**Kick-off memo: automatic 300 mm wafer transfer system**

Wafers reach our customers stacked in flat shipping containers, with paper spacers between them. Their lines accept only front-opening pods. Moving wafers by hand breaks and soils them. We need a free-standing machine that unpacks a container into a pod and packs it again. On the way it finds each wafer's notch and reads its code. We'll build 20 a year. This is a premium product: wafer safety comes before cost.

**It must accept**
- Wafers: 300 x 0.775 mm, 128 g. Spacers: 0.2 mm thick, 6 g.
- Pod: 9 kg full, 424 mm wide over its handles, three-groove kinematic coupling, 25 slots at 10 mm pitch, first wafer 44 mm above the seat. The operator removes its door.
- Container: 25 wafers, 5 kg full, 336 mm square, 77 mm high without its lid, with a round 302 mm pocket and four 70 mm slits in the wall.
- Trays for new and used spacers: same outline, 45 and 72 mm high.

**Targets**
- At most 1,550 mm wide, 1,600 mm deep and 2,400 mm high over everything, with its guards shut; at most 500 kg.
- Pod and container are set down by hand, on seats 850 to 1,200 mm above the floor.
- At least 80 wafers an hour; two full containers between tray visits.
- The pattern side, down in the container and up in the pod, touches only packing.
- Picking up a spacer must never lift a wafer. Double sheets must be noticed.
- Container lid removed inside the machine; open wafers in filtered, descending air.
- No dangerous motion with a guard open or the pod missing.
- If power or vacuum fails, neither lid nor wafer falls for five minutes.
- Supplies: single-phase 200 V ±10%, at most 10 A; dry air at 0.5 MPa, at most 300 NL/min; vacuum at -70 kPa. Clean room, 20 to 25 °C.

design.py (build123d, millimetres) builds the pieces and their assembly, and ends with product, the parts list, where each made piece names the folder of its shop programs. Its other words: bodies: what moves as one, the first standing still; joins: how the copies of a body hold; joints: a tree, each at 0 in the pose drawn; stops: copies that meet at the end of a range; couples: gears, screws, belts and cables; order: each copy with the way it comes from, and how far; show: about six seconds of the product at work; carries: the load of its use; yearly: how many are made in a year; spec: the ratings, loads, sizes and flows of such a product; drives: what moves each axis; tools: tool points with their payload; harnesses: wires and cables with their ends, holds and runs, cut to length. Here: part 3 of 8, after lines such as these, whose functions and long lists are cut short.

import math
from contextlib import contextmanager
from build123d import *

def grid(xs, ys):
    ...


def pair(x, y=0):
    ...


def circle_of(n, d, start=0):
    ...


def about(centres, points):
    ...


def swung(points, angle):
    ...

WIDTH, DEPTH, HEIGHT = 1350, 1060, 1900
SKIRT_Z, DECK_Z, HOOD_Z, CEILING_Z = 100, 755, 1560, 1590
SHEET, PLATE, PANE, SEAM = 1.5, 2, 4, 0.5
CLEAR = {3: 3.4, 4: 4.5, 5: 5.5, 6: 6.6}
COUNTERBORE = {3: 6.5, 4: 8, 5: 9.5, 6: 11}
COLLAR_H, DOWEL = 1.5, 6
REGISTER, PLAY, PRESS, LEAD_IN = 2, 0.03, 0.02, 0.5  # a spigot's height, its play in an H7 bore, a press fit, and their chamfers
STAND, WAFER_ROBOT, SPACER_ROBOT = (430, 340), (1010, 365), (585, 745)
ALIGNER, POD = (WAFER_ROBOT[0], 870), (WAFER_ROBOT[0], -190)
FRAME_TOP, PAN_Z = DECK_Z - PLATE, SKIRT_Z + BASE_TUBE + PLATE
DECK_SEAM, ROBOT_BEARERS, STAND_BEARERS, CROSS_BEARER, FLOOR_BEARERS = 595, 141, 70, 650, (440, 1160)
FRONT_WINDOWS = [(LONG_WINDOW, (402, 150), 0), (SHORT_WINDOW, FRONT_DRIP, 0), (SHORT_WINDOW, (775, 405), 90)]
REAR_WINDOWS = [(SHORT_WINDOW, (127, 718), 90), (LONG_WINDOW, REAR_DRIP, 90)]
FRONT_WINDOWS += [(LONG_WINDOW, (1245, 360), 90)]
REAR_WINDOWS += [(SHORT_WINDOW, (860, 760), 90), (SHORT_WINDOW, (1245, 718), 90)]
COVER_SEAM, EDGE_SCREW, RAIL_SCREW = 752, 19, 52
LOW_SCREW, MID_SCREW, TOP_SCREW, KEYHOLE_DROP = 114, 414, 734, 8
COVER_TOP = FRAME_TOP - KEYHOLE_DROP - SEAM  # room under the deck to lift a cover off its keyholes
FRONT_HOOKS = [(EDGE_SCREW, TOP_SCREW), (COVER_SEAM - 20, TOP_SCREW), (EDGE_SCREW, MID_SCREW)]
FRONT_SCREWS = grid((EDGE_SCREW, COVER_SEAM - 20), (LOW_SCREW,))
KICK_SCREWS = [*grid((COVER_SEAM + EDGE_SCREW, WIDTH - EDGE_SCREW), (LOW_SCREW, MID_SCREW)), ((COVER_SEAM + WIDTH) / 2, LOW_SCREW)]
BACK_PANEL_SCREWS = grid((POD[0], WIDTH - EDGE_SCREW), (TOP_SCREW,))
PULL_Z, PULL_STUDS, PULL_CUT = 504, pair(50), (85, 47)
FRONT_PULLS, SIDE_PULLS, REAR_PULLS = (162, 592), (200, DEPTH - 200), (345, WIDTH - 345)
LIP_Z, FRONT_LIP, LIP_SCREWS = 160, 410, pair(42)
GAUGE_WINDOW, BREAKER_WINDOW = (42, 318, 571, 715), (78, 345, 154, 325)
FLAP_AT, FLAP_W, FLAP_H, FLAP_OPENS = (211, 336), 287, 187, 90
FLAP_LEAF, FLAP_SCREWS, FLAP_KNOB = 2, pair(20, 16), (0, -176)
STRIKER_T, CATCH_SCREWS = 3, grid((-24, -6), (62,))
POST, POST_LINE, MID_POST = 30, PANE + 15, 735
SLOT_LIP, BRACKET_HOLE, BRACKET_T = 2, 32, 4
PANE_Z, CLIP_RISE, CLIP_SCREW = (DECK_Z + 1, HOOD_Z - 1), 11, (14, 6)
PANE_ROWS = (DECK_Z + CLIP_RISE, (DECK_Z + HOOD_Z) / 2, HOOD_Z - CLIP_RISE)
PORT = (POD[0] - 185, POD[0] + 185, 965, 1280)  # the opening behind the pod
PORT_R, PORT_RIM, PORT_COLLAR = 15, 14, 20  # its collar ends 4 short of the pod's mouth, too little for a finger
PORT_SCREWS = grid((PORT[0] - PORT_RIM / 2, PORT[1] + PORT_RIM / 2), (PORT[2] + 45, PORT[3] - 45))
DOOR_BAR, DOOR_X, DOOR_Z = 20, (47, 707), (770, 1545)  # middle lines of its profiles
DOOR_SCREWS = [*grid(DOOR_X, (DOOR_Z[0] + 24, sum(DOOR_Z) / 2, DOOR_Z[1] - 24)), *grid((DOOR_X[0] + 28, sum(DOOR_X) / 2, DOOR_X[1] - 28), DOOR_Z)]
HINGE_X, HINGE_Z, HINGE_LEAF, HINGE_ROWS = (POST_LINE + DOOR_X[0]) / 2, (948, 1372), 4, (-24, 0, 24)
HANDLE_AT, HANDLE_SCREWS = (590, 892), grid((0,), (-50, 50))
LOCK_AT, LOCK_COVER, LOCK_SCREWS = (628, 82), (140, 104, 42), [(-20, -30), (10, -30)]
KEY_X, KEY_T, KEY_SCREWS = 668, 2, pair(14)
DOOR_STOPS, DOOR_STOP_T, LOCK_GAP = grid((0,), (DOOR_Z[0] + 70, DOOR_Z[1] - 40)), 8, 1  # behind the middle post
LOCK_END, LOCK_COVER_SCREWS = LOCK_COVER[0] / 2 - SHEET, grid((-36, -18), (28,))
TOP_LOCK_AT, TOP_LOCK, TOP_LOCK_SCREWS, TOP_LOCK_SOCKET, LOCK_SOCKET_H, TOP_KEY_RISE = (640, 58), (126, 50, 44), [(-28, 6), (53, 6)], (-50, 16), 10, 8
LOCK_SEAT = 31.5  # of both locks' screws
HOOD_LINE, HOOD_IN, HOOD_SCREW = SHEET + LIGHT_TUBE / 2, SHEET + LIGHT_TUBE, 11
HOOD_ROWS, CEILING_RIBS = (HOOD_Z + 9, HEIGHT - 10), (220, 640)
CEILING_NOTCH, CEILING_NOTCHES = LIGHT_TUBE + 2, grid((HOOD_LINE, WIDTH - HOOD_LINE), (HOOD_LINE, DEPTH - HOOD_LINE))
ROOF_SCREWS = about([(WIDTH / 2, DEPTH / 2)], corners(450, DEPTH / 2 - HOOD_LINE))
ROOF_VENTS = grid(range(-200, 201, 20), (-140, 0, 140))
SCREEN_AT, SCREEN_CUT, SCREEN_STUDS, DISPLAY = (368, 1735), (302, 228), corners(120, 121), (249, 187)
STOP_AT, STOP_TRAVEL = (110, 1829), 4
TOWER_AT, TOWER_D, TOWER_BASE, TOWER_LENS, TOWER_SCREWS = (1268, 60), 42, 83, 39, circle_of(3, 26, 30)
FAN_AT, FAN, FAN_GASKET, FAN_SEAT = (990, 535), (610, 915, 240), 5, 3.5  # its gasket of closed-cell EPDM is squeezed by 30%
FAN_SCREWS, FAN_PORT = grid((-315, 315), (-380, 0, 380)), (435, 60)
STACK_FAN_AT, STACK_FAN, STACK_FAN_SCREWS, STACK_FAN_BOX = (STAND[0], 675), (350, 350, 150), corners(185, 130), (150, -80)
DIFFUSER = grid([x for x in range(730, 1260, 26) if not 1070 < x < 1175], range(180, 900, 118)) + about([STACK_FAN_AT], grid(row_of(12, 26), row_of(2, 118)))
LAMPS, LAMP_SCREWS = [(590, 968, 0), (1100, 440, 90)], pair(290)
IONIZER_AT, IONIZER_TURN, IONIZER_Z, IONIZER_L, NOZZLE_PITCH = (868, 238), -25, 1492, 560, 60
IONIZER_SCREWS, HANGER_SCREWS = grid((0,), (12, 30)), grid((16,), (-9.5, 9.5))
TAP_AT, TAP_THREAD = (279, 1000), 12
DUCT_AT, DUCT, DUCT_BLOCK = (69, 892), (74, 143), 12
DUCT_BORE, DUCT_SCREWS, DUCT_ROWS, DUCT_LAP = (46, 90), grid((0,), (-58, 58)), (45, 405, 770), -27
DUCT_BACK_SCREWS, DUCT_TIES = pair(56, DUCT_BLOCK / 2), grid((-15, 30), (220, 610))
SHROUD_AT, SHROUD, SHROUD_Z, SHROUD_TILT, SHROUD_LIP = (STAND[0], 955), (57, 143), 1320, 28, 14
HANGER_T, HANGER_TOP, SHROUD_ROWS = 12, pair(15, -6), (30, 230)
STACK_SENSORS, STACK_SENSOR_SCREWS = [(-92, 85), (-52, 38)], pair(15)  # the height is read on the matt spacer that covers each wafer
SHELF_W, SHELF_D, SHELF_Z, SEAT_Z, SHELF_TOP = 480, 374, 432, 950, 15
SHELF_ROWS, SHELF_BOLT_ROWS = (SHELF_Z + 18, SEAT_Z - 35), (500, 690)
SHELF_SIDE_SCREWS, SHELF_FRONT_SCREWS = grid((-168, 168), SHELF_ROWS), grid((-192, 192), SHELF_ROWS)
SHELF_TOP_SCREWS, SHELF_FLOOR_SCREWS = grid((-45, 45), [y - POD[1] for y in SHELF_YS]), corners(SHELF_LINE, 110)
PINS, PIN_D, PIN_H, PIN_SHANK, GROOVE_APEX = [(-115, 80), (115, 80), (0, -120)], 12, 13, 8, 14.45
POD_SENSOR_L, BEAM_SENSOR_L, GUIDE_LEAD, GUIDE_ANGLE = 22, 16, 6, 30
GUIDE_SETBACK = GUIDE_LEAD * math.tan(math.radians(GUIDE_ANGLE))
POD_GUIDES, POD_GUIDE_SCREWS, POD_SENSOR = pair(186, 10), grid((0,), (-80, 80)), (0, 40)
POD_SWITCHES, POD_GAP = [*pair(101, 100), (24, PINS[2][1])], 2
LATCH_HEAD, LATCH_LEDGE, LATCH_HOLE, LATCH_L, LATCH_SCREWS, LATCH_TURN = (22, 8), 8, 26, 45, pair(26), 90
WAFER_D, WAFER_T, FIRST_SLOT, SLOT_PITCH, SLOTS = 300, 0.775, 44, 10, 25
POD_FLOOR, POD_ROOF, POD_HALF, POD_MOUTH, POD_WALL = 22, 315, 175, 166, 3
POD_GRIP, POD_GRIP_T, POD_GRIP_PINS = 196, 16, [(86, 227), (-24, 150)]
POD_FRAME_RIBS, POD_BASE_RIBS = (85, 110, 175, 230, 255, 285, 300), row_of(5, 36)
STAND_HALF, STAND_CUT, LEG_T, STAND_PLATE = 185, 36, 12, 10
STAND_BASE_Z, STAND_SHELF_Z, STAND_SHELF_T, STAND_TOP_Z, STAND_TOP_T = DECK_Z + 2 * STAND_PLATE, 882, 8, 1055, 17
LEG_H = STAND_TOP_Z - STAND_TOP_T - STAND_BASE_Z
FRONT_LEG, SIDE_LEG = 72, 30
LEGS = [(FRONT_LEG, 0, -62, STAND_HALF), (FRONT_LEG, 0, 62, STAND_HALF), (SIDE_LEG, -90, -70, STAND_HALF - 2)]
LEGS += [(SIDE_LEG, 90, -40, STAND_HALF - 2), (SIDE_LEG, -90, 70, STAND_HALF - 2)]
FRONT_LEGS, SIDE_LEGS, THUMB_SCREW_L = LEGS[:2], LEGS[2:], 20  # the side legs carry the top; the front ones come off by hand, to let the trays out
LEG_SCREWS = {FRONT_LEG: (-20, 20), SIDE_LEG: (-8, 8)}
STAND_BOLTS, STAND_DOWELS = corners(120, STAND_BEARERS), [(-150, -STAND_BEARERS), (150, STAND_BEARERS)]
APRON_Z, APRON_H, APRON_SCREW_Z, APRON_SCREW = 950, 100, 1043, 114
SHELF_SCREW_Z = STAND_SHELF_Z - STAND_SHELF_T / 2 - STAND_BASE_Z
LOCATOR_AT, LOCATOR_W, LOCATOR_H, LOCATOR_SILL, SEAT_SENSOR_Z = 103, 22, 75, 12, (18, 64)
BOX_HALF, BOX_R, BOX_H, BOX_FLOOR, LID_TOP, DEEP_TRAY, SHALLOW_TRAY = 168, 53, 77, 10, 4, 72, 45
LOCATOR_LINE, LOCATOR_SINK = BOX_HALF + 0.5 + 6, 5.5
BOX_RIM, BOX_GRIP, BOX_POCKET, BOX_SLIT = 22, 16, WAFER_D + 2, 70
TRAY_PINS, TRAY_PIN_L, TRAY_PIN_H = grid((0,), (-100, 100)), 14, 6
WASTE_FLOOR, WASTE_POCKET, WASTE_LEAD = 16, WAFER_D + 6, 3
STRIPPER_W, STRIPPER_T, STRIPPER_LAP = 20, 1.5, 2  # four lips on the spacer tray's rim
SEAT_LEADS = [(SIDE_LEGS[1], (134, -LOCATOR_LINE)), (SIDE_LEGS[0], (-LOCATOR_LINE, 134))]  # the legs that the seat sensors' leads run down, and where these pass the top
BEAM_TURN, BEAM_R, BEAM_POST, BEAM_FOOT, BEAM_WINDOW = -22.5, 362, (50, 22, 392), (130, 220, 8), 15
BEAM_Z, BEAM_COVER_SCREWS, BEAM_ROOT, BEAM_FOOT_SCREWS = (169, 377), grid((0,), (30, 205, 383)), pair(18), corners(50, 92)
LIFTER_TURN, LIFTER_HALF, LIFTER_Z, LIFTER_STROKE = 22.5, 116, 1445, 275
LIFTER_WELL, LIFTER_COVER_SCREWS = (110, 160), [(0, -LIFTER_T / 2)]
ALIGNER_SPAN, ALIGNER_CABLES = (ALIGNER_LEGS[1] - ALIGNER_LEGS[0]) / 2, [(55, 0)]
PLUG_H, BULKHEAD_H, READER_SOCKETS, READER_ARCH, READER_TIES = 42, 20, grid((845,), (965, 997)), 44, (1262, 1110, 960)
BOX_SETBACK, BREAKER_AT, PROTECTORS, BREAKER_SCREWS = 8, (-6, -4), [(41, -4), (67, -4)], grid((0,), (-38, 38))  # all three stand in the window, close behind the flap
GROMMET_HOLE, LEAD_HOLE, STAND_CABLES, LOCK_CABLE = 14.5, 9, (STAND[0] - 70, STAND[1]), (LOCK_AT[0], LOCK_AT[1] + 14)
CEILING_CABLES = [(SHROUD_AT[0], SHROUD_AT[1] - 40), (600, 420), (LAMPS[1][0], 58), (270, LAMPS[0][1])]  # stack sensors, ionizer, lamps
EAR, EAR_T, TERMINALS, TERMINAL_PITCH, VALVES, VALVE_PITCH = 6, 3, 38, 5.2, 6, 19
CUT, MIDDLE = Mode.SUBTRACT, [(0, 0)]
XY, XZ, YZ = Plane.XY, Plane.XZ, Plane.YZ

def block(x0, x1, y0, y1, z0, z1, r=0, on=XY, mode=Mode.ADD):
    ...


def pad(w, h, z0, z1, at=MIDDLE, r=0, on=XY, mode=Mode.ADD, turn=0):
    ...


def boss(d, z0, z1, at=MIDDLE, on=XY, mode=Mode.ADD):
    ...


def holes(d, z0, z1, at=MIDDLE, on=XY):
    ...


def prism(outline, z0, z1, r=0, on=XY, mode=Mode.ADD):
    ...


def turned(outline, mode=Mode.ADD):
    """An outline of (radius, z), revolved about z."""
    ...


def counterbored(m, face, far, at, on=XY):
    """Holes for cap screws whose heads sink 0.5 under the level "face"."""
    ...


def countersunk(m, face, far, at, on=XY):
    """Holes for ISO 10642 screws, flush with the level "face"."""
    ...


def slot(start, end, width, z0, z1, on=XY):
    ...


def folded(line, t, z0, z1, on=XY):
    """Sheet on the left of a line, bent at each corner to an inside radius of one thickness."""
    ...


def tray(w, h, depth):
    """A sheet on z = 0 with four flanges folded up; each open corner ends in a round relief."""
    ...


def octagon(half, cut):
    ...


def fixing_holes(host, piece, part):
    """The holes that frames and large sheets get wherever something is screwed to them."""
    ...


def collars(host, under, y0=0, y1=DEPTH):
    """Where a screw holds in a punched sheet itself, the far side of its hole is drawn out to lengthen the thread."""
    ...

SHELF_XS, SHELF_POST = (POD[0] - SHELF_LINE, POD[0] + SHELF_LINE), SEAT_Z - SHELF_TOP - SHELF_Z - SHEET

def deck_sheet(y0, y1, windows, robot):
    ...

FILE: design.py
def make_front_deck():
    with BuildPart() as part:
        deck_sheet(0, DECK_SEAM - SEAM / 2, FRONT_WINDOWS, WAFER_ROBOT)
        holes(GROMMET_HOLE, -PLATE, 0, [LOCK_CABLE, STAND_CABLES, *about([STAND], circle_of(2, 2 * BEAM_R, BEAM_TURN))])  # cables
        fixing_holes("deck", "Front deck", part)
        collars("deck", -PLATE, y1=DECK_SEAM)
    return part.part


def make_rear_deck():
    with BuildPart() as part:
        deck_sheet(DECK_SEAM + SEAM / 2, DEPTH, REAR_WINDOWS, SPACER_ROBOT)
        pad(*DUCT_BORE, -PLATE, 0, [DUCT_AT], r=8, mode=CUT)
        holes(30, -PLATE, 0, about([ALIGNER], ALIGNER_CABLES))
        holes(20.5, -PLATE, 0, READER_SOCKETS)
        fixing_holes("deck", "Rear deck", part)
        collars("deck", -PLATE, y0=DECK_SEAM)
    return part.part


# ---------------------------------------------------------------- lower covers: the outer face lies on z = 0
def cover_hooks(width):
    return grid((RAIL_SCREW, width / 2, width - RAIL_SCREW), (TOP_SCREW,)) + grid((EDGE_SCREW, width - EDGE_SCREW), (MID_SCREW,))


def cover_screws(width):
    return grid((RAIL_SCREW, width / 2, width - RAIL_SCREW), (LOW_SCREW,))


def pull_cuts(at, t):
    pad(*PULL_CUT, -t, 0, at, r=4, mode=CUT)
    holes(CLEAR[3], -t, 0, about(at, PULL_STUDS))


def hung_cover(x0, x1, hooks, screws, pulls, lip=None):
    block(x0, x1, SKIRT_Z, COVER_TOP, -SHEET, 0)
    holes(CLEAR[5], -SHEET, 0, hooks + screws)
    pad(CLEAR[5], KEYHOLE_DROP, -SHEET, 0, about(hooks, [(0, -KEYHOLE_DROP / 2)]), mode=CUT)
    holes(10.5, -SHEET, 0, about(hooks, [(0, -KEYHOLE_DROP)]))
    pull_cuts(grid(pulls, (PULL_Z,)), SHEET)
    if lip:
        holes(CLEAR[3], -SHEET, 0, about([(lip, LIP_Z)], LIP_SCREWS))


def make_front_cover():
    with BuildPart() as part:
        hung_cover(0, COVER_SEAM - SEAM, FRONT_HOOKS, FRONT_SCREWS, FRONT_PULLS, FRONT_LIP)
        for window in (GAUGE_WINDOW, BREAKER_WINDOW):
            block(*window, -SHEET, 0, r=10, mode=CUT)
        holes(CLEAR[3], -SHEET, 0, about([FLAP_AT], FLAP_SCREWS))
    return part.part


def make_side_cover():
    with BuildPart() as part:
        hung_cover(SHEET + SEAM, DEPTH - SHEET - SEAM, cover_hooks(DEPTH), cover_screws(DEPTH), SIDE_PULLS, DEPTH / 2)
    return part.part


def make_rear_cover():
    with BuildPart() as part:
        hung_cover(0, WIDTH, cover_hooks(WIDTH), cover_screws(WIDTH), REAR_PULLS)
    return part.part


def make_kick_cover():
    with BuildPart() as part:
        block(COVER_SEAM + SEAM, WIDTH, SKIRT_Z, SHELF_Z - SEAM, -SHEET, 0)
        holes(CLEAR[5], -SHEET, 0, KICK_SCREWS)
    return part.part


def make_shelf_back_panel():
    with BuildPart() as part:
        block(COVER_SEAM + SEAM, WIDTH, SHELF_Z, COVER_TOP, -SHEET, 0)
        holes(CLEAR[6], -SHEET, 0, grid(SHELF_XS, SHELF_BOLT_ROWS))
        holes(CLEAR[5], -SHEET, 0, BACK_PANEL_SCREWS)
        holes(GROMMET_HOLE, -SHEET, 0, [(POD[0], SHELF_BOLT_ROWS[1])])  # the leads from the pod's seat
    return part.part


def make_flush_pull():
    with BuildPart() as part:
        pad(112, 66, 0, 4, r=5)
        chamfer(part.edges().group_by(Axis.Z)[-1], 2)
        pad(PULL_CUT[0] - 1, PULL_CUT[1] - 1, -16, 0, r=4)
        pad(76, 26, -14, 4, [(0, -7)], r=3, mode=CUT)
        pad(76, 40, -14, 0, r=3, mode=CUT)
        boss(3, -8, 0, PULL_STUDS)
    return part.part


def make_lifting_lip():
    with BuildPart() as part:
        folded([(-10, 15), (-10, 0), (8, 0)], SHEET, -50, 50, YZ)
        fillet(part.edges().filter_by(Axis.Y).group_by(Axis.Z)[-1], 5)
        holes(CLEAR[3], 0, SHEET, LIP_SCREWS)
    return part.part


def make_breaker_flap():
    """About its hinge line, with its inner face on z = 0."""
    with BuildPart() as part:
        block(-FLAP_W / 2, FLAP_W / 2, -FLAP_H - 3.5, -3.5, 0, PANE, r=14)
        holes(CLEAR[3], 0, PANE, swung(FLAP_SCREWS, 180))
        holes(CLEAR[4], 0, PANE, [FLAP_KNOB])
    return part.part


def hinge_leaf(length, width, t, knuckle, middle):
    """A leaf on the +y side of a pin along x, its outer face on z = 0. It has the middle knuckle, or the outer two and the pin."""
    third = length / 4
    block(-length / 2, length / 2, 0.3, width, -t, 0, r=1.5)
    if middle:
        holes(knuckle + 0.4, -length / 2, length / 2, on=YZ)
        block(-third, third, 0.3, width / 2, -t, 0)
        boss(knuckle, -third, third, on=YZ)
        holes(3.06, -third, third, on=YZ)
    else:
        boss(knuckle, -length / 2, length / 2, on=YZ)
        holes(knuckle + 0.4, -third - 0.05, third + 0.05, on=YZ)
        boss(3, -length / 2, length / 2, on=YZ)


def make_flap_hinge_fixed():
    with BuildPart() as part:
        hinge_leaf(58, 22, PANE + FLAP_LEAF, 6, False)
        pad(10, 3, 0, 6, pair(22, 1.5))  # stop lugs
        holes(CLEAR[3], -PANE - FLAP_LEAF, 0, FLAP_SCREWS)
    return part.part


def make_flap_hinge_leaf():
    with BuildPart() as part:
        hinge_leaf(58, 22, FLAP_LEAF, 6, True)
        holes(CLEAR[3], -FLAP_LEAF, 0, FLAP_SCREWS)
    return part.part


def make_flap_knob():
    with BuildPart() as part:
        turned([(0, 0), (6, 0), (5, 8), (9, 12), (9, 16), (7, 18), (0, 18)])
        holes(4, 0, 8)
    return part.part


def make_flap_striker():
    with BuildPart() as part:
        boss(11, -STRIKER_T, 0)
        countersunk(4, -STRIKER_T, 0, MIDDLE)
    return part.part


def make_flap_catch():
    """On the breaker box's floor; y is measured from the cover's face."""
    with BuildPart() as part:
        magnet = FLAP_AT[1] + FLAP_KNOB[1] - PAN_Z - SHEET
        block(-32, 2, BOX_SETBACK, CATCH_SCREWS[0][1] + 7, 0, PLATE, r=2)
        block(-18, 18, BOX_SETBACK, BOX_SETBACK + 10, 0, magnet + 6, r=2)
        pad(24, 9, -BOX_SETBACK, -STRIKER_T - 0.1, [(0, magnet)], on=XZ)
        holes(CLEAR[4], 0, PLATE, CATCH_SCREWS)
    return part.part


# ---------------------------------------------------------------- posts, panes and door
def slotted_profile(size, slot, room, deep, core, length):
    pad(size, size, 0, length, r=size / 15)
    face = size / 2
    half = [(slot / 2, face), (slot / 2, face - SLOT_LIP), (room / 2, face - SLOT_LIP), (room / 2, face - deep + (room - slot) / 2), (slot / 2, face - deep)]
    for angle in range(0, 360, 90):
        prism(swung(half + [(-x, y) for x, y in half[::-1]], angle), 0, length, mode=CUT)
    holes(core, 0, length)


def door_profile(length):
    slotted_profile(DOOR_BAR, 6, 11, 5.8, 4.2, length)
    holes(5, 0, 14)
    holes(5, length - 14, length)


def make_post():
    with BuildPart() as part:
        slotted_profile(POST, 8, 16, 9, 6.8, HOOD_Z - DECK_Z)
    return part.part


def make_door_stile():
    with BuildPart() as part:
        door_profile(DOOR_Z[1] - DOOR_Z[0] - DOOR_BAR)
    return part.part


def make_door_rail():
    with BuildPart() as part:
        door_profile(DOOR_X[1] - DOOR_X[0] - DOOR_BAR)
    return part.part


def make_door_corner():
    """The profiles meet it on +x and +y."""
    with BuildPart() as part:
        Box(DOOR_BAR, DOOR_BAR, DOOR_BAR)
        for on in (YZ, Plane.ZX):
            holes(CLEAR[5], 0, DOOR_BAR / 2, on=on)
            pad(11, 11, -DOOR_BAR / 2, DOOR_BAR / 2 - 2, on=on, mode=CUT)
    return part.part


def make_post_bracket():
    """In the corner between a post (x = 0) and the deck (z = 0)."""
    with BuildPart() as part:
        prism([(0, 0), (50, 0), (50, 6), (6, 50), (0, 50)], -14, 14, on=XZ)
        block(BRACKET_T, 50, -11, 11, BRACKET_T, 50, mode=CUT)
        holes(CLEAR[5], 0, BRACKET_T, [(BRACKET_HOLE, 0)])
        holes(CLEAR[5], 0, BRACKET_T, [(0, BRACKET_HOLE)], YZ)
    return part.part


def make_pane_clip():
    """Takes the middle screw of a pane, which lies against y = 0."""
    with BuildPart() as part:
        block(-21, 21, 0, 2 * CLIP_SCREW[1], 0, BRACKET_T)
        block(-7, 7, 0, 2 * CLIP_SCREW[1], BRACKET_T, CLIP_RISE + 6)
        holes(CLEAR[5], 0, BRACKET_T, pair(*CLIP_SCREW))
        holes(5, -2 * CLIP_SCREW[1], 0, [(0, CLIP_RISE)], XZ)
    return part.part


def pane_screws(x0, x1):
    return grid((x0, x1), PANE_ROWS)


def clip_screws(width):
    return grid((width / 2,), PANE_ROWS[::2])


def full_pane(width, inset):
    block(inset, width - inset, *PANE_Z, -PANE, 0)
    holes(CLEAR[5], -PANE, 0, pane_screws(POST_LINE, width - POST_LINE) + clip_screws(width))


def make_left_pane():
    with BuildPart() as part:
        full_pane(DEPTH, PANE + SEAM)
        pull_cuts(grid(SIDE_PULLS, PANE_ROWS[1:2]), PANE)
    return part.part


def make_right_pane():
    with BuildPart() as part:
        full_pane(DEPTH, PANE + SEAM)
    return part.part


def make_rear_pane():
    with BuildPart() as part:
        full_pane(WIDTH, 0)
    return part.part


def make_port_pane():
    with BuildPart() as part:
        block(MID_POST - POST / 2, WIDTH, *PANE_Z, -PANE, 0)
        block(*PORT, -PANE, 0, r=PORT_R, mode=CUT)
        holes(CLEAR[5], -PANE, 0, pane_screws(MID_POST, WIDTH - POST_LINE) + PORT_SCREWS)
    return part.part


def make_port_collar():
    with BuildPart() as part:
        left, right, low, high = PORT
        block(left - PORT_RIM, right + PORT_RIM, low - PORT_RIM, high + PORT_RIM, 0, PORT_COLLAR, r=PORT_R + PORT_RIM)
        block(*PORT, 0, PORT_COLLAR, r=PORT_R, mode=CUT)
        holes(5, 0, 11, PORT_SCREWS)
    return part.part


def hinge_screws(x):
    return about(grid((x,), HINGE_Z), grid((0,), HINGE_ROWS))


def make_hinge_strip():
    with BuildPart() as part:
        block(0, HINGE_X - 1, *PANE_Z, -PANE, 0)
        holes(CLEAR[5], -PANE, 0, grid((POST_LINE,), PANE_ROWS))
        holes(CLEAR[4], -PANE, 0, hinge_screws(POST_LINE))
    return part.part


def make_door_pane():
    with BuildPart() as part:
        rim = DOOR_BAR / 2
        block(DOOR_X[0] - rim, DOOR_X[1] + rim, DOOR_Z[0] - rim, DOOR_Z[1] + rim, -PANE, 0)
        holes(CLEAR[4], -PANE, 0, DOOR_SCREWS + hinge_screws(DOOR_X[0]))
        holes(CLEAR[5], -PANE, 0, about([HANDLE_AT], HANDLE_SCREWS))
    return part.part


def make_door_hinge(middle):
    with BuildPart() as part:
        hinge_leaf(68, 25, HINGE_LEAF, 7.5, middle)
        countersunk(4, 0, -HINGE_LEAF, grid(HINGE_ROWS, (HINGE_X - POST_LINE,)))
    return part.part


def make_door_handle():
    with BuildPart() as part:
        pad(120, 90, -14, 14, r=26, on=YZ)
        pad(82, 62, -14, 14, r=14, on=YZ, mode=CUT)
        pad(30, 130, -50, 0, mode=CUT)
        holes(5, 0, 10, HANDLE_SCREWS)
    return part.part


def make_door_stop():
    """Lies on the post's back at z = 0, and reaches round its flank to the door's stile."""
    with BuildPart() as part:
        block(-12, 36, -15, 15, DOOR_BAR - POST, DOOR_STOP_T, r=3)
        pad(POST, POST, DOOR_BAR - POST, 0, mode=CUT)
        holes(CLEAR[5], 0, DOOR_STOP_T)
    return part.part


def make_door_switch():
    """About the middle of its cover; the door's stops keep the key's plate off its nose."""
    with BuildPart() as part:
        key, door = (KEY_X - LOCK_AT[0], DOOR_Z[0] - DECK_Z), PANE + DOOR_BAR - LOCK_AT[1]
        block(-35, LOCK_END, -48, -10, 0, 36, r=2)
        pad(46, 22, 48, -door - KEY_T - LOCK_GAP, [key], on=XZ)
        pad(18, 4, 28, -door, [key], on=XZ, mode=CUT)
        holes(10, 52, -door, about([key], KEY_SCREWS), XZ)
        counterbored(4, 36, 0, LOCK_SCREWS)
        holes(4, LOCK_END - 8, LOCK_END, LOCK_COVER_SCREWS, YZ)
    return part.part


def make_door_key():
    with BuildPart() as part:
        pad(42, 14, 0, KEY_T, r=2)
        pad(12, 2, KEY_T, 26)
        holes(CLEAR[4], 0, KEY_T, KEY_SCREWS)
    return part.part


def make_top_door_switch():
    """Its back lies on z = 0, and its M12 socket stands up through the ceiling."""
    with BuildPart() as part:
        w, d, h = TOP_LOCK
        pad(w, d, -h, 0, r=2)
        boss(12, 0, LOCK_SOCKET_H, [TOP_LOCK_SOCKET])
        pad(18, 5, 0, d / 2, [(KEY_X - TOP_LOCK_AT[0], DOOR_Z[1] + TOP_KEY_RISE - CEILING_Z)], on=XZ, mode=CUT)
        holes(CLEAR[4], -h, 0, TOP_LOCK_SCREWS)
        holes(COUNTERBORE[4], -h, -LOCK_SEAT, TOP_LOCK_SCREWS)
    return part.part


def make_top_door_key():
    """Its tongue stands at the plate's upper edge, and passes 6 under the hood's sill."""
    with BuildPart() as part:
        block(-21, 21, -TOP_KEY_RISE - KEY_T / 2, 7, 0, KEY_T, r=2)
        pad(12, KEY_T, KEY_T, 31, [(0, -TOP_KEY_RISE)])
        holes(CLEAR[4], 0, KEY_T, KEY_SCREWS)
    return part.part


def make_switch_cover():
    """Drawn open side up."""
    with BuildPart() as part:
        w, d, h = LOCK_COVER
        tray(w, d, h - SEAM)
        pad(48, 60, -d / 2, SHEET - d / 2, [(KEY_X - LOCK_AT[0], h)], r=2, on=XZ, mode=CUT)
        holes(CLEAR[4], LOCK_END, w / 2, [(-y, h - z) for y, z in LOCK_COVER_SCREWS], YZ)
    return part.part


# ---------------------------------------------------------------- hood
def make_ceiling():
    with BuildPart() as part:
        block(3, WIDTH - 3, 3, DEPTH - 3, 0, PLATE)
        pad(CEILING_NOTCH, CEILING_NOTCH, 0, PLATE, CEILING_NOTCHES, r=2, mode=CUT)
        pad(*DUCT_BORE, 0, PLATE, [DUCT_AT], r=8, mode=CUT)
        pad(*LIFTER_WELL, 0, PLATE, [STAND], r=12, mode=CUT, turn=LIFTER_TURN)
        holes(GROMMET_HOLE, 0, PLATE, [TAP_AT, *CEILING_CABLES, *about([TOP_LOCK_AT], [TOP_LOCK_SOCKET])])
        fixing_holes("ceiling", "Ceiling", part)
        collars("ceiling", 0)
        pad(16, 106, 0, PLATE, DIFFUSER, mode=CUT)
    return part.part


def hood_screws(width):
    return grid((HOOD_SCREW, width / 2, width - HOOD_SCREW), HOOD_ROWS)


def hood_face(width, inset):
    block(inset, width - inset, HOOD_Z, HEIGHT, -SHEET, 0)
    holes(CLEAR[5], -SHEET, 0, hood_screws(width))

def make_hood_front():
    with BuildPart() as part:
        hood_face(WIDTH, 0)
        pad(*SCREEN_CUT, -SHEET, 0, [SCREEN_AT], r=2, mode=CUT)
        holes(CLEAR[4], -SHEET, 0, about([SCREEN_AT], SCREEN_STUDS))
        holes(22.5, -SHEET, 0, [STOP_AT])
    return part.part


def make_hood_side():
    with BuildPart() as part:
        hood_face(DEPTH, SHEET + SEAM)
    return part.part


def make_hood_rear():
    with BuildPart() as part:
        hood_face(WIDTH, 0)
    return part.part


def make_roof():
    with BuildPart() as part:
        rim = SHEET + SEAM
        block(rim, WIDTH - rim, rim, DEPTH - rim, -SHEET, 0)
        pad(10, 130, -SHEET, 0, about([FAN_AT], ROOF_VENTS), mode=CUT)
        holes(CLEAR[5], -SHEET, 0, ROOF_SCREWS)
        holes(CLEAR[3], -SHEET, 0, about([TOWER_AT], TOWER_SCREWS))
        holes(12, -SHEET, 0, [TOWER_AT])
    return part.part


def fan_case(size, inlet, screws):
    """The filter's face is under it and the fan's inlet on top; it has a flange on two sides."""
    w, d, h = size
    pad(w, d, 0, h)
    pad(w + 40, d, 0, 3)
    pad(w - 40, d - 40, 0, 10, mode=CUT)
    boss(inlet, h, h + 25)
    holes(inlet - 20, h + 15, h + 25)
    holes(CLEAR[5], 0, 3, screws)


def make_fan_filter_unit():
    with BuildPart() as part:
        w, _, h = FAN
        fan_case(FAN, 400, FAN_SCREWS)
        pad(100, 70, h, h + 40, [(-230, 380)])  # terminal box
        holes(4, -w / 2, 8 - w / 2, [FAN_PORT], YZ)  # port of its pressure sensor
    return part.part


def make_stack_fan_unit():
    with BuildPart() as part:
        fan_case(STACK_FAN, 220, STACK_FAN_SCREWS)
        pad(40, 60, STACK_FAN[2], STACK_FAN[2] + 40, [STACK_FAN_BOX])  # terminal box
    return part.part


def fan_gasket(size, screws):
    w, d, _ = size
    pad(w + 40, d, 0, FAN_GASKET)
    pad(w - 40, d - 40, 0, FAN_GASKET, r=5, mode=CUT)
    holes(CLEAR[5], 0, FAN_GASKET, screws)


def make_fan_gasket():
    with BuildPart() as part:
        fan_gasket(FAN, FAN_SCREWS)
    return part.part


def make_stack_fan_gasket():
    with BuildPart() as part:
        fan_gasket(STACK_FAN, STACK_FAN_SCREWS)
    return part.part


def make_touch_screen():
    with BuildPart() as part:
        pad(315, 257, 0, 5, r=3)
        pad(SCREEN_CUT[0] - 2, SCREEN_CUT[1] - 2, -50, 0, r=2)
        pad(*DISPLAY, 3, 5, mode=CUT)
        boss(4, -9, 0, SCREEN_STUDS)
    return part.part


def make_display():
    with BuildPart() as part:
        pad(*DISPLAY, 3, 4.5)
    return part.part


def make_stop_guard():
    with BuildPart() as part:
        turned([(11.25, 0), (50, 0), (50, 12), (46, 38), (41, 38), (40, 12), (30, 3), (11.25, 3)])
        prism([(-16, 14), (16, 14), (30, 42), (-30, 42)], -52, 52, r=3, on=YZ, mode=CUT)
    return part.part


def make_stop_switch():
    with BuildPart() as part:
        boss(22, -14, 3)
        boss(20, -45, -14)
        boss(29, 3, 14)
        holes(14.1, -4, 14)
        holes(17, 0, 2 + STOP_TRAVEL)
    return part.part


def make_stop_button():
    with BuildPart() as part:
        boss(42, 14 + STOP_TRAVEL, 34)
        fillet(part.edges().group_by(Axis.Z)[-1], 7)
        boss(14, STOP_TRAVEL, 14 + STOP_TRAVEL)
        boss(16.8, STOP_TRAVEL, STOP_TRAVEL + 2)
    return part.part


def make_tower_base():
    with BuildPart() as part:
        boss(TOWER_D, 0, TOWER_BASE)
        holes(3, 0, 8, TOWER_SCREWS)
        pad(10, 6, 0, 2, mode=CUT)  # socket
    return part.part


def make_tower_tier(height):
    with BuildPart() as part:
        boss(TOWER_D, 0, height)
        chamfer(part.edges().group_by(Axis.Z)[-1], 1)
    return part.part


def make_light_bar():
    with BuildPart() as part:
        pad(600, 24, -3, 0)
        pad(560, 24, -20, -3)
        boss(14, -25, -20, grid(range(-255, 256, 30), (0,)))
        holes(CLEAR[4], -3, 0, LAMP_SCREWS)
    return part.part


def make_ionizer():
    with BuildPart() as part:
        end = IONIZER_L / 2
        pad(28, 42, -end, end, [(0, 21)], r=6, on=YZ)
        nozzles = grid([NOZZLE_PITCH * k for k in range(-4, 5)], (0,))
        boss(22, -11, 1, nozzles)
        boss(14, -16, -11, nozzles)
        holes(6, -16, -8, nozzles)
        for side in (-1, 1):
            holes(4, side * end, side * (end - 8), IONIZER_SCREWS, YZ)
    return part.part


def make_ionizer_hanger():
    with BuildPart() as part:
        top = CEILING_Z - IONIZER_Z
        folded([(26, top), (0, top), (0, 0)], SHEET, -15, 15, XZ)
        holes(CLEAR[4], 0, SHEET, IONIZER_SCREWS, YZ)
        holes(CLEAR[4], top - SHEET, top, HANGER_SCREWS)
    return part.part


def make_pressure_tap():
    with BuildPart() as part:
        turned([(2, TAP_THREAD), (7, TAP_THREAD), (7, 0), (14, 0), (14, -45), (6, -50), (6, -58), (11, -60), (11, -74), (2, -76)])
    return part.part


def make_duct_block():
    with BuildPart() as part:
        w, d = DUCT[0] - 2 * SHEET, DUCT[1] - 2 * SHEET
        pad(w, d, 0, DUCT_BLOCK, r=3)
        pad(*DUCT_BORE, 0, DUCT_BLOCK, r=8, mode=CUT)
        holes(CLEAR[5], 0, DUCT_BLOCK, DUCT_SCREWS)
        holes(4, w / 2 - 10, w / 2, DUCT_BACK_SCREWS, YZ)
    return part.part


def make_duct():
    """Open toward the left pane."""
    with BuildPart() as part:
        x, y, top = DUCT[0] / 2, DUCT[1] / 2, CEILING_Z - DECK_Z
        folded([(3.5 - x, -y), (x, -y), (x, y), (3.5 - x, y)], SHEET, SEAM, top - SEAM)
        holes(CLEAR[4], 0, x, DUCT_BACK_SCREWS + [(u, top - z) for u, z in DUCT_BACK_SCREWS], YZ)
        holes(3, -y, y, grid((DUCT_LAP,), DUCT_ROWS), XZ)
    return part.part


def make_duct_cover():
    with BuildPart() as part:
        x, y = DUCT[0] / 2, DUCT[1] / 2 + SHEET
        folded([(17 - x, y), (-x, y), (-x, -y), (17 - x, -y)], SHEET, SEAM, HOOD_Z - DECK_Z - SEAM)
        holes(CLEAR[3], -y, y, grid((DUCT_LAP,), DUCT_ROWS), XZ)
    return part.part


def make_sensor_hanger():
    with BuildPart() as part:
        x, top = SHROUD[0] / 2 - SHEET, CEILING_Z - SHROUD_Z
        block(-x, x, -HANGER_T, 0, 0, top)
        holes(5, top - 14, top, HANGER_TOP)
        for side in (-1, 1):
            holes(3, side * x, side * (x - 8), grid((-HANGER_T / 2,), SHROUD_ROWS), YZ)
    return part.part


def shroud_cuts():
    """Cut away at a slant, where the sensors look down at the container."""
    x, d = SHROUD[0] / 2, SHROUD[1]
    prism([(-d, 0), (-73, 0), (4 - d, 75), (4 - d, 96), (-d, 96)], -x, x, on=YZ, mode=CUT)
    holes(CLEAR[3], -x, x, grid((-HANGER_T / 2,), SHROUD_ROWS), YZ)


def make_sensor_shroud():
    """Too deep for the brake as one channel: its left side is butt-welded to a lip, and the seam dressed flush."""
    with BuildPart() as part:
        x, d = SHROUD[0] / 2, SHROUD[1]
        folded([(-x, SHROUD_LIP - d), (-x, -d), (x, -d), (x, 0)], SHEET, 0, CEILING_Z - SHROUD_Z - SEAM)
        shroud_cuts()
        holes(CLEAR[3], 0, x, about(STACK_SENSORS, swung(STACK_SENSOR_SCREWS, SHROUD_TILT)), YZ)
    return part.part


def make_shroud_side():
    with BuildPart() as part:
        x, d = SHROUD[0] / 2, SHROUD[1]
        block(-x, SHEET - x, SHROUD_LIP - d, 0, 0, CEILING_Z - SHROUD_Z - SEAM)
        shroud_cuts()
    return part.part


def make_stack_sensor():
    with BuildPart() as part:
        pad(52, 44, -30, 0, r=3)
        holes(14, -26, -24, pair(10, -15), YZ)
        holes(3, -8, 0, STACK_SENSOR_SCREWS)
    return part.part


# ---------------------------------------------------------------- pod shelf and pod
def make_shelf_side_cover():
    with BuildPart() as part:
        half = SHELF_D / 2 - SHEET - SEAM
        block(-half, half, SHELF_Z, SEAT_Z - SHELF_TOP - SEAM, -SHEET, 0)
        holes(CLEAR[5], -SHEET, 0, SHELF_SIDE_SCREWS)
    return part.part


def make_shelf_front_cover():
    with BuildPart() as part:
        block(-SHELF_W / 2, SHELF_W / 2, SHELF_Z, SEAT_Z - SHELF_TOP - SEAM, -SHEET, 0)
        holes(CLEAR[5], -SHEET, 0, SHELF_FRONT_SCREWS)
    return part.part


def make_shelf_floor():
    with BuildPart() as part:
        pad(SHELF_W - 2 * (SHEET + SEAM), SHELF_D - 2 * (SHEET + SEAM), -SHEET, 0)
        holes(CLEAR[5], -SHEET, 0, SHELF_FLOOR_SCREWS)
    return part.part


def make_shelf_top():
    """About the wafers' axis, in the plane of the pins' feet."""
    with BuildPart() as part:
        block(-SHELF_W / 2, SHELF_W / 2, -SHELF_D - POD[1], -SEAM - POD[1], -SHELF_TOP, 0, r=2)
        holes(PIN_SHANK, -SHELF_TOP, 0, PINS)
        holes(8, -SHELF_TOP, 0, [POD_SENSOR, *POD_SWITCHES])  # M8x1
        counterbored(5, 0, -SHELF_TOP, SHELF_TOP_SCREWS)
        holes(4, -SHELF_TOP, 0, about(POD_GUIDES, POD_GUIDE_SCREWS) + LATCH_SCREWS)
        holes(LATCH_HOLE, -SHELF_TOP, 0)
    return part.part


def make_coupling_pin():
    """Load port pin: its shoulder of radius 15 bears at 45 degrees in the pod's groove."""
    with BuildPart() as part:
        shank = PIN_SHANK / 2 + PRESS
        with BuildSketch(XZ):
            with BuildLine():
                Polyline((0.75, PIN_H), (0, PIN_H), (0, -12), (3.5, -12), (shank, -10.5), (shank, 0), (PIN_D / 2, 0), (PIN_D / 2, 7.95))
                RadiusArc((0.75, PIN_H), (PIN_D / 2, 7.95), 15)
            make_face()
        revolve(axis=Axis.Z)
    return part.part


def make_pod_guide():
    """Its lead-in faces +x."""
    with BuildPart() as part:
        prism([(-10, 0), (10, 0), (10, 18 - GUIDE_LEAD), (10 - GUIDE_SETBACK, 18), (-10, 18)], -108, 108, on=XZ)
        counterbored(4, 18, 0, POD_GUIDE_SCREWS)
    return part.part


def make_barrel_sensor(length):
    with BuildPart() as part:
        boss(8, -length, 0)
        holes(5, -0.5, 0)
    return part.part


def make_pod_switch():
    with BuildPart() as part:
        boss(8, -POD_SENSOR_L, 0)
        holes(4, -9, 0)
    return part.part


def make_pod_plunger():
    with BuildPart() as part:
        boss(4 - PLAY, -8, POD_GAP)
    return part.part


def make_pod_latch():
    """Hangs under the shelf's top."""
    with BuildPart() as part:
        pad(64, 36, -EAR_T, 0, r=3)
        pad(40, 36, -LATCH_L, -EAR_T, r=3)
        holes(LATCH_HEAD[1], -30, 0)
        holes(CLEAR[4], -EAR_T, 0, LATCH_SCREWS)
    return part.part


def make_pod_latch_key():
    """Its head passes the slot in the pod's base, and a quarter turn brings it over the ledge there."""
    with BuildPart() as part:
        under = SHELF_TOP + LATCH_LEDGE + SEAM
        pad(*LATCH_HEAD, under, under + 3, r=3)
        chamfer(part.edges().group_by(Axis.Z)[-1], 1)
        boss(LATCH_HEAD[1] - PLAY, -30, under)
    return part.part


def pod_outline(grown, front):
    half = [(POD_HALF + grown, front), (POD_HALF + grown, -85 - grown / 2), (68 + grown / 3, -168 - grown)]
    return half + [(-x, y) for x, y in half[::-1]]


def make_pod_shell():
    with BuildPart() as part:
        collar, middle = POD_MOUTH - 26, (POD_FLOOR + POD_ROOF) / 2
        prism(pod_outline(0, POD_MOUTH - 2), POD_FLOOR, POD_ROOF, r=20)
        fillet(part.edges().group_by(Axis.Z)[-1], 10)
        for z in range(68, 290, 53):
            prism(pod_outline(4, POD_MOUTH - 2), z - 1.5, z + 1.5, r=20)
        pad(8, 3, POD_FLOOR + 4, POD_ROOF - 12, grid((-POD_HALF, POD_HALF), range(-72, 120, 36)))
        pad(3, 8, POD_FLOOR + 4, POD_ROOF - 12, pair(58, -168) + pair(150, -104))
        pad(390, 316, -POD_MOUTH, -collar, [(0, 175)], r=26, on=XZ)  # door frame
        pad(396, 3, 4 - POD_MOUTH, -collar - 4, grid((0,), POD_FRAME_RIBS), on=XZ)
        prism(pod_outline(-POD_WALL, POD_MOUTH + 30), POD_FLOOR + POD_WALL, POD_ROOF - 6, r=17, mode=CUT)
        pad(370, 296, -POD_MOUTH, -collar - 5, [(0, middle + 4)], r=18, on=XZ, mode=CUT)
    return part.part


def make_pod_base():
    with BuildPart() as part:
        prism([(175, 138), (175, -95), (80, -178), (-80, -178), (-175, -95), (-175, 138)], POD_GAP, 12, r=8)
        prism(pod_outline(-8, 138), 12, POD_FLOOR, r=8)
        for x in POD_BASE_RIBS:
            prism([(-177, 12), (-150, 12), (-150, POD_FLOOR - 1), (-166, POD_FLOOR - 1)], x - 1.5, x + 1.5, on=YZ)
        for x, y in PINS:
            radial = Plane((0, 0, 0), x_dir=(-y, x, 0), z_dir=(x, y, 0))
            prism([(-GROOVE_APEX, 0), (GROOVE_APEX, 0), (0, GROOVE_APEX)], 0.7 * math.hypot(x, y), math.hypot(x, y) + 14, on=radial, mode=CUT)
        pad(LATCH_HEAD[0] + 6, LATCH_HEAD[1] + 4, POD_GAP, LATCH_LEDGE, r=3, mode=CUT)  # centre retaining feature
        holes(LATCH_HEAD[0] + 10, LATCH_LEDGE, 2 * LATCH_LEDGE)
    return part.part


def make_pod_flange():
    with BuildPart() as part:
        pad(270, 70, 0, 3, r=8)
        pad(104, 104, 3, 24, r=8)
        prism(octagon(71, 14), 24, 29, r=3)
        holes(35, 12, 29)
    return part.part


def make_pod_shelves():
    """The right-hand column; the left one is the same turned round."""
    with BuildPart() as part:
        back = WAFER_D / 2 + 1.5
        block(back, POD_HALF - POD_WALL, -75, 75, POD_FLOOR + 8, POD_ROOF - 15)
        pad(22, 2, -75, 75, [(back - 11, FIRST_SLOT - 1 + SLOT_PITCH * k) for k in range(SLOTS + 1)], on=XZ)
    return part.part


def make_pod_handle(side):
    with BuildPart() as part:
        with BuildSketch(YZ.offset(side * POD_GRIP)) as sketch:
            with BuildLine():
                Spline((124, 178), (110, 228), (74, 254), (36, 226), (2, 190), (-42, 172), (-48, 142), (-12, 110), (30, 110), (56, 152), (80, 196), (102, 170), periodic=True)
            make_face()
        extrude(sketch.sketch, amount=POD_GRIP_T, dir=(side, 0, 0))
        fillet(part.edges().group_by(Axis.X)[-(side > 0)], 6)
        boss(24, side * (POD_HALF + 4), side * POD_GRIP, POD_GRIP_PINS, YZ)
        holes(9, side * (POD_GRIP + POD_GRIP_T - 4), side * (POD_GRIP + POD_GRIP_T), POD_GRIP_PINS, YZ)
    return part.part


def make_wafer():
    with BuildPart() as part:
        boss(WAFER_D, 0, WAFER_T)
        prism([(0, WAFER_D / 2 - 1), (2, WAFER_D / 2 + 1), (-2, WAFER_D / 2 + 1)], 0, WAFER_T, mode=CUT)
    return part.part


# ---------------------------------------------------------------- container stand
def leg_ends():
    return [p for width, turn, at, face in SIDE_LEGS for p in swung(grid([at + x for x in LEG_SCREWS[width]], (LEG_T / 2 - face,)), turn)]


def locator_places():
    return [Rot(0, 0, turn) * Pos(0, -LOCATOR_LINE) for turn in range(0, 360, 90)]


def make_stand_foot():
    with BuildPart() as part:
        prism(octagon(STAND_HALF - 10, STAND_CUT), 0, STAND_PLATE)
        pad(200, 290, 0, STAND_PLATE, r=20, mode=CUT)
        holes(CLEAR[6], 0, STAND_PLATE, STAND_BOLTS + STAND_DOWELS)
        for (_, turn, at, face), _ in SEAT_LEADS:
            slot(*swung([(at, 17 - face), (at / 3, -90)], turn), 10, 3, STAND_PLATE)  # the seat sensors' leads
    return part.part


def make_stand_base():
    with BuildPart() as part:
        prism(octagon(STAND_HALF, STAND_CUT), -STAND_PLATE, 0, r=10)
        counterbored(6, 0, -STAND_PLATE, STAND_BOLTS)
        holes(DOWEL - PRESS, -STAND_PLATE, 0, STAND_DOWELS + TRAY_PINS)
        countersunk(4, -STAND_PLATE, 0, leg_ends())
        for (_, turn, at, face), _ in SEAT_LEADS:
            slot(*swung([(at, LEG_T - face), (at, 22 - face)], turn), 7, -STAND_PLATE, 0)
    return part.part


def stand_leg(width, height):
    """Its outer face lies on y = 0."""
    block(-width / 2, width / 2, 0, LEG_T, 0, height)
    holes(CLEAR[4], -LEG_T, 0, grid(LEG_SCREWS[width], (SHELF_SCREW_Z,)), XZ)


def make_stand_front_leg():
    with BuildPart() as part:
        stand_leg(FRONT_LEG, LEG_H - SEAM)
    return part.part


def make_stand_side_leg():
    with BuildPart() as part:
        stand_leg(SIDE_LEG, LEG_H)
        ends = grid(LEG_SCREWS[SIDE_LEG], (LEG_T / 2,))
        holes(4, 0, 13, ends)
        holes(4, LEG_H - 13, LEG_H, ends)
        block(-4, 4, LEG_T - 5, LEG_T, 0, LEG_H, mode=CUT)  # for leads
    return part.part


def make_stand_shelf():
    with BuildPart() as part:
        prism(octagon(STAND_HALF, STAND_CUT), -STAND_SHELF_T, 0, r=10)
        holes(DOWEL - PRESS, -STAND_SHELF_T, 0, TRAY_PINS)
        for width, turn, at, face in LEGS:
            pad(width + 8, 4 * LEG_T, -STAND_SHELF_T, 0, [(at, -face - LEG_T)], r=3.5, on=XY.rotated((0, 0, turn)), mode=CUT)
            holes(4, face - LEG_T, face - LEG_T - 11, [(at + x, -STAND_SHELF_T / 2) for x in LEG_SCREWS[width]], Plane(Rot(0, 0, turn) * XZ.location))
    return part.part


def make_stand_top():
    """The container's seat; its edge is rebated for the aprons."""
    with BuildPart() as part:
        lip, screw, rebate = APRON_Z + APRON_H - STAND_TOP_Z, APRON_SCREW_Z - STAND_TOP_Z, STAND_HALF - SHEET
        prism(octagon(STAND_HALF, STAND_CUT), lip, 0, r=3)
        prism(octagon(rebate, STAND_CUT), -STAND_TOP_T, lip, r=3)
        front = [(at, -face) for *_, at, face in FRONT_LEGS]
        pad(FRONT_LEG, LEG_T, -STAND_TOP_T, lip, about(front, [(0, LEG_T / 2)]))
        pad(8, 2 * SHEET + 8, -STAND_TOP_T, lip, about(front, pair(FRONT_LEG / 2 + 4)), r=3.5, mode=CUT)  # reliefs behind the aprons' ends
        holes(200, -STAND_TOP_T, 0)
        holes(LEAD_HOLE, -STAND_TOP_T, 0, [hole for _, hole in SEAT_LEADS])
        counterbored(4, 0, -STAND_TOP_T, leg_ends())
        locator_screws = [place * Pos(x, y) for place in locator_places() for x, y in pair(LOCATOR_AT)]
        holes(CLEAR[4], -STAND_TOP_T, 0, locator_screws)
        holes(COUNTERBORE[4], -STAND_TOP_T, LOCATOR_SINK - STAND_TOP_T, locator_screws)
        holes(4, rebate, rebate - 9, [(0, screw)], XZ)
        for side in (-1, 1):
            holes(4, side * rebate, side * (rebate - 9), pair(APRON_SCREW, screw), XZ)
            holes(4, side * rebate, side * (rebate - 9), [(0, screw)], YZ)
    return part.part


def apron():
    """Wraps the stand's right half, from the front leg to the middle of the rear."""
    half, flat, screw = STAND_HALF, STAND_HALF - STAND_CUT, APRON_SCREW_Z - APRON_Z
    start = LEGS[1][2] + FRONT_LEG / 2 + SEAM
    folded([(start, -half), (flat, -half), (half, -flat), (half, flat), (flat, half), (SEAM, half)], SHEET, 0, APRON_H - SEAM)
    holes(CLEAR[4], -half, half, [(APRON_SCREW, screw)], XZ)
    holes(CLEAR[4], flat, half, [(0, screw)], YZ)


def make_right_apron():
    with BuildPart() as part:
        apron()
    return part.part


def make_left_apron():
    with BuildPart() as part:
        apron()
        mirror(about=YZ, mode=Mode.REPLACE)
    return part.part


def make_front_apron():
    with BuildPart() as part:
        half = LEGS[1][2] - FRONT_LEG / 2 - SEAM
        block(-half, half, 0, APRON_H - SEAM, -SHEET, 0)
        holes(CLEAR[4], -SHEET, 0, [(0, APRON_SCREW_Z - APRON_Z)])
    return part.part


def make_locator():
    """Two posts on a sill. Their lead-ins face the container, on +y; either end takes the seat sensors."""
    with BuildPart() as part:
        inner, outer = LOCATOR_AT - LOCATOR_W / 2, LOCATOR_AT + LOCATOR_W / 2
        prism([(-6, 0), (6, 0), (6, LOCATOR_H - GUIDE_LEAD), (6 - GUIDE_SETBACK, LOCATOR_H), (-6, LOCATOR_H)], -outer, outer, on=YZ)
        block(-inner, inner, LOCATOR_SILL, 2 * LOCATOR_H, -6, 6, r=3.5, on=XZ, mode=CUT)
        holes(4, 0, 11, pair(LOCATOR_AT))
        for side in (-1, 1):
            holes(3, side * outer, side * (outer - 11), grid((-1,), SEAT_SENSOR_Z), YZ)
    return part.part


def make_seat_sensor():
    with BuildPart() as part:
        pad(10, 20, 0, 7, r=3)
        holes(CLEAR[3], 0, 7)
    return part.part


def slit_pocket(height, sill, d=BOX_POCKET, floor=BOX_FLOOR):
    """A round pocket with four slits in its wall, so that the hands' necks come down in it whichever way round it stands."""
    holes(d, floor, height)
    for turn in (0, 90):
        pad(2 * BOX_HALF, BOX_SLIT, sill, height, mode=CUT, turn=turn)


def make_container():
    """It is located by the rim under the lid's skirt, and lifted by the hollows under that rim's corners."""
    with BuildPart() as part:
        prism(octagon(BOX_HALF, BOX_R), 0, BOX_GRIP)
        pad(2 * BOX_HALF, 2 * BOX_HALF, BOX_GRIP, BOX_RIM, r=BOX_R)
        pad(2 * BOX_HALF - 8, 2 * BOX_HALF - 8, BOX_RIM, BOX_H, r=BOX_R - 4)
        slit_pocket(BOX_H, BOX_RIM)
    return part.part


def tray_body(height):
    pad(2 * BOX_HALF, 2 * BOX_HALF, 0, height, r=BOX_R)
    holes(DOWEL + 0.3, 0, TRAY_PIN_H + 1, TRAY_PINS)


def make_waste_tray():
    with BuildPart() as part:
        r, throat = WASTE_POCKET / 2, DEEP_TRAY - WASTE_LEAD
        tray_body(DEEP_TRAY)
        turned([(0, throat), (r, throat), (r + WASTE_LEAD, DEEP_TRAY), (0, DEEP_TRAY)], CUT)
        slit_pocket(DEEP_TRAY, WASTE_FLOOR, WASTE_POCKET, WASTE_FLOOR)
    return part.part


def make_spacer_tray():
    """The sheet on the suckers bends past the lips, which strip off a second one that clings to it."""
    with BuildPart() as part:
        tray_body(SHALLOW_TRAY)
        slit_pocket(SHALLOW_TRAY, BOX_FLOOR)
        with BuildSketch(XY.offset(SHALLOW_TRAY)), PolarLocations(WAFER_D / 2, 4, 45):
            Rectangle(2 * STRIPPER_LAP, STRIPPER_W)
        extrude(amount=-STRIPPER_T)
    return part.part


def make_packing(t):
    with BuildPart() as part:
        boss(WAFER_D, 0, t)
    return part.part


def make_container_lid():
    with BuildPart() as part:
        top = BOX_H + LID_TOP
        pad(2 * BOX_HALF, 2 * BOX_HALF, BOX_RIM + SEAM, top, r=BOX_R)
        pad(2 * BOX_HALF + 14, 2 * BOX_HALF + 14, BOX_H, top, r=58)
        pad(2 * BOX_HALF - 7, 2 * BOX_HALF - 7, BOX_RIM, BOX_H, r=BOX_R - 3.5, mode=CUT)
        turned([(146, top), (154, top), (153, top + 5), (147, top + 5)])  # stacking ring
        with BuildSketch(XY.offset(top)):  # raised edge and corner ribs
            RectangleRounded(2 * BOX_HALF + 14, 2 * BOX_HALF + 14, 58)
            RectangleRounded(2 * BOX_HALF + 6, 2 * BOX_HALF + 6, 54, mode=CUT)
            with PolarLocations(186, 4, 45):
                Rectangle(70, 4)
        extrude(amount=2)
    return part.part


def make_reflector():
    # Sends the low beam back from the stand's left leg
    with BuildPart() as part:
        pad(SIDE_LEG - 2, 20, 0, 0.5)
    return part.part


def make_beam_foot():
    with BuildPart() as part:
        w, d, t = BEAM_FOOT
        pad(w, d, 0, t, r=3)
        holes(10, 0, t)
        countersunk(4, t, 0, BEAM_FOOT_SCREWS)
        countersunk(4, 0, t, swung(BEAM_ROOT, BEAM_TURN))
    return part.part


def make_beam_post():
    """The beams leave toward +x; the cables run down inside it."""
    with BuildPart() as part:
        (w, d, h), x = BEAM_POST, BEAM_WINDOW
        pad(w, d, 0, h)
        low, middle, top = (z for _, z in BEAM_COVER_SCREWS)
        block(-x, x, low + 8, middle - 8, -d / 2, d / 2, r=3.5, on=XZ, mode=CUT)
        prism([(-x, middle + 8), (x, middle + 8), (x, top + 5), (5, top + 5), (5, top - 5), (-x, top - 5)], -d / 2, d / 2, r=3.5, on=XZ, mode=CUT)
        block(-x, -5, middle - 16, middle + 16, 0, d / 2, on=XZ, mode=CUT)
        holes(LEAD_HOLE, 0, low + 10)
        holes(8, x, w / 2, grid((0,), BEAM_Z), YZ)  # M8x1
        for z in BEAM_Z:
            slot((0, z - 20), (0, z + 3), 10, w / 2 - 1, w / 2, YZ)
        holes(4, 0, 12, BEAM_ROOT)
        for side in (-1, 1):
            holes(3, side * d / 2, side * (d / 2 - 9), BEAM_COVER_SCREWS, XZ)
    return part.part


def make_beam_cover():
    with BuildPart() as part:
        block(-BEAM_POST[0] / 2, BEAM_POST[0] / 2, SEAM, BEAM_POST[2], 0, SHEET)
        holes(CLEAR[3], 0, SHEET, BEAM_COVER_SCREWS)
    return part.part
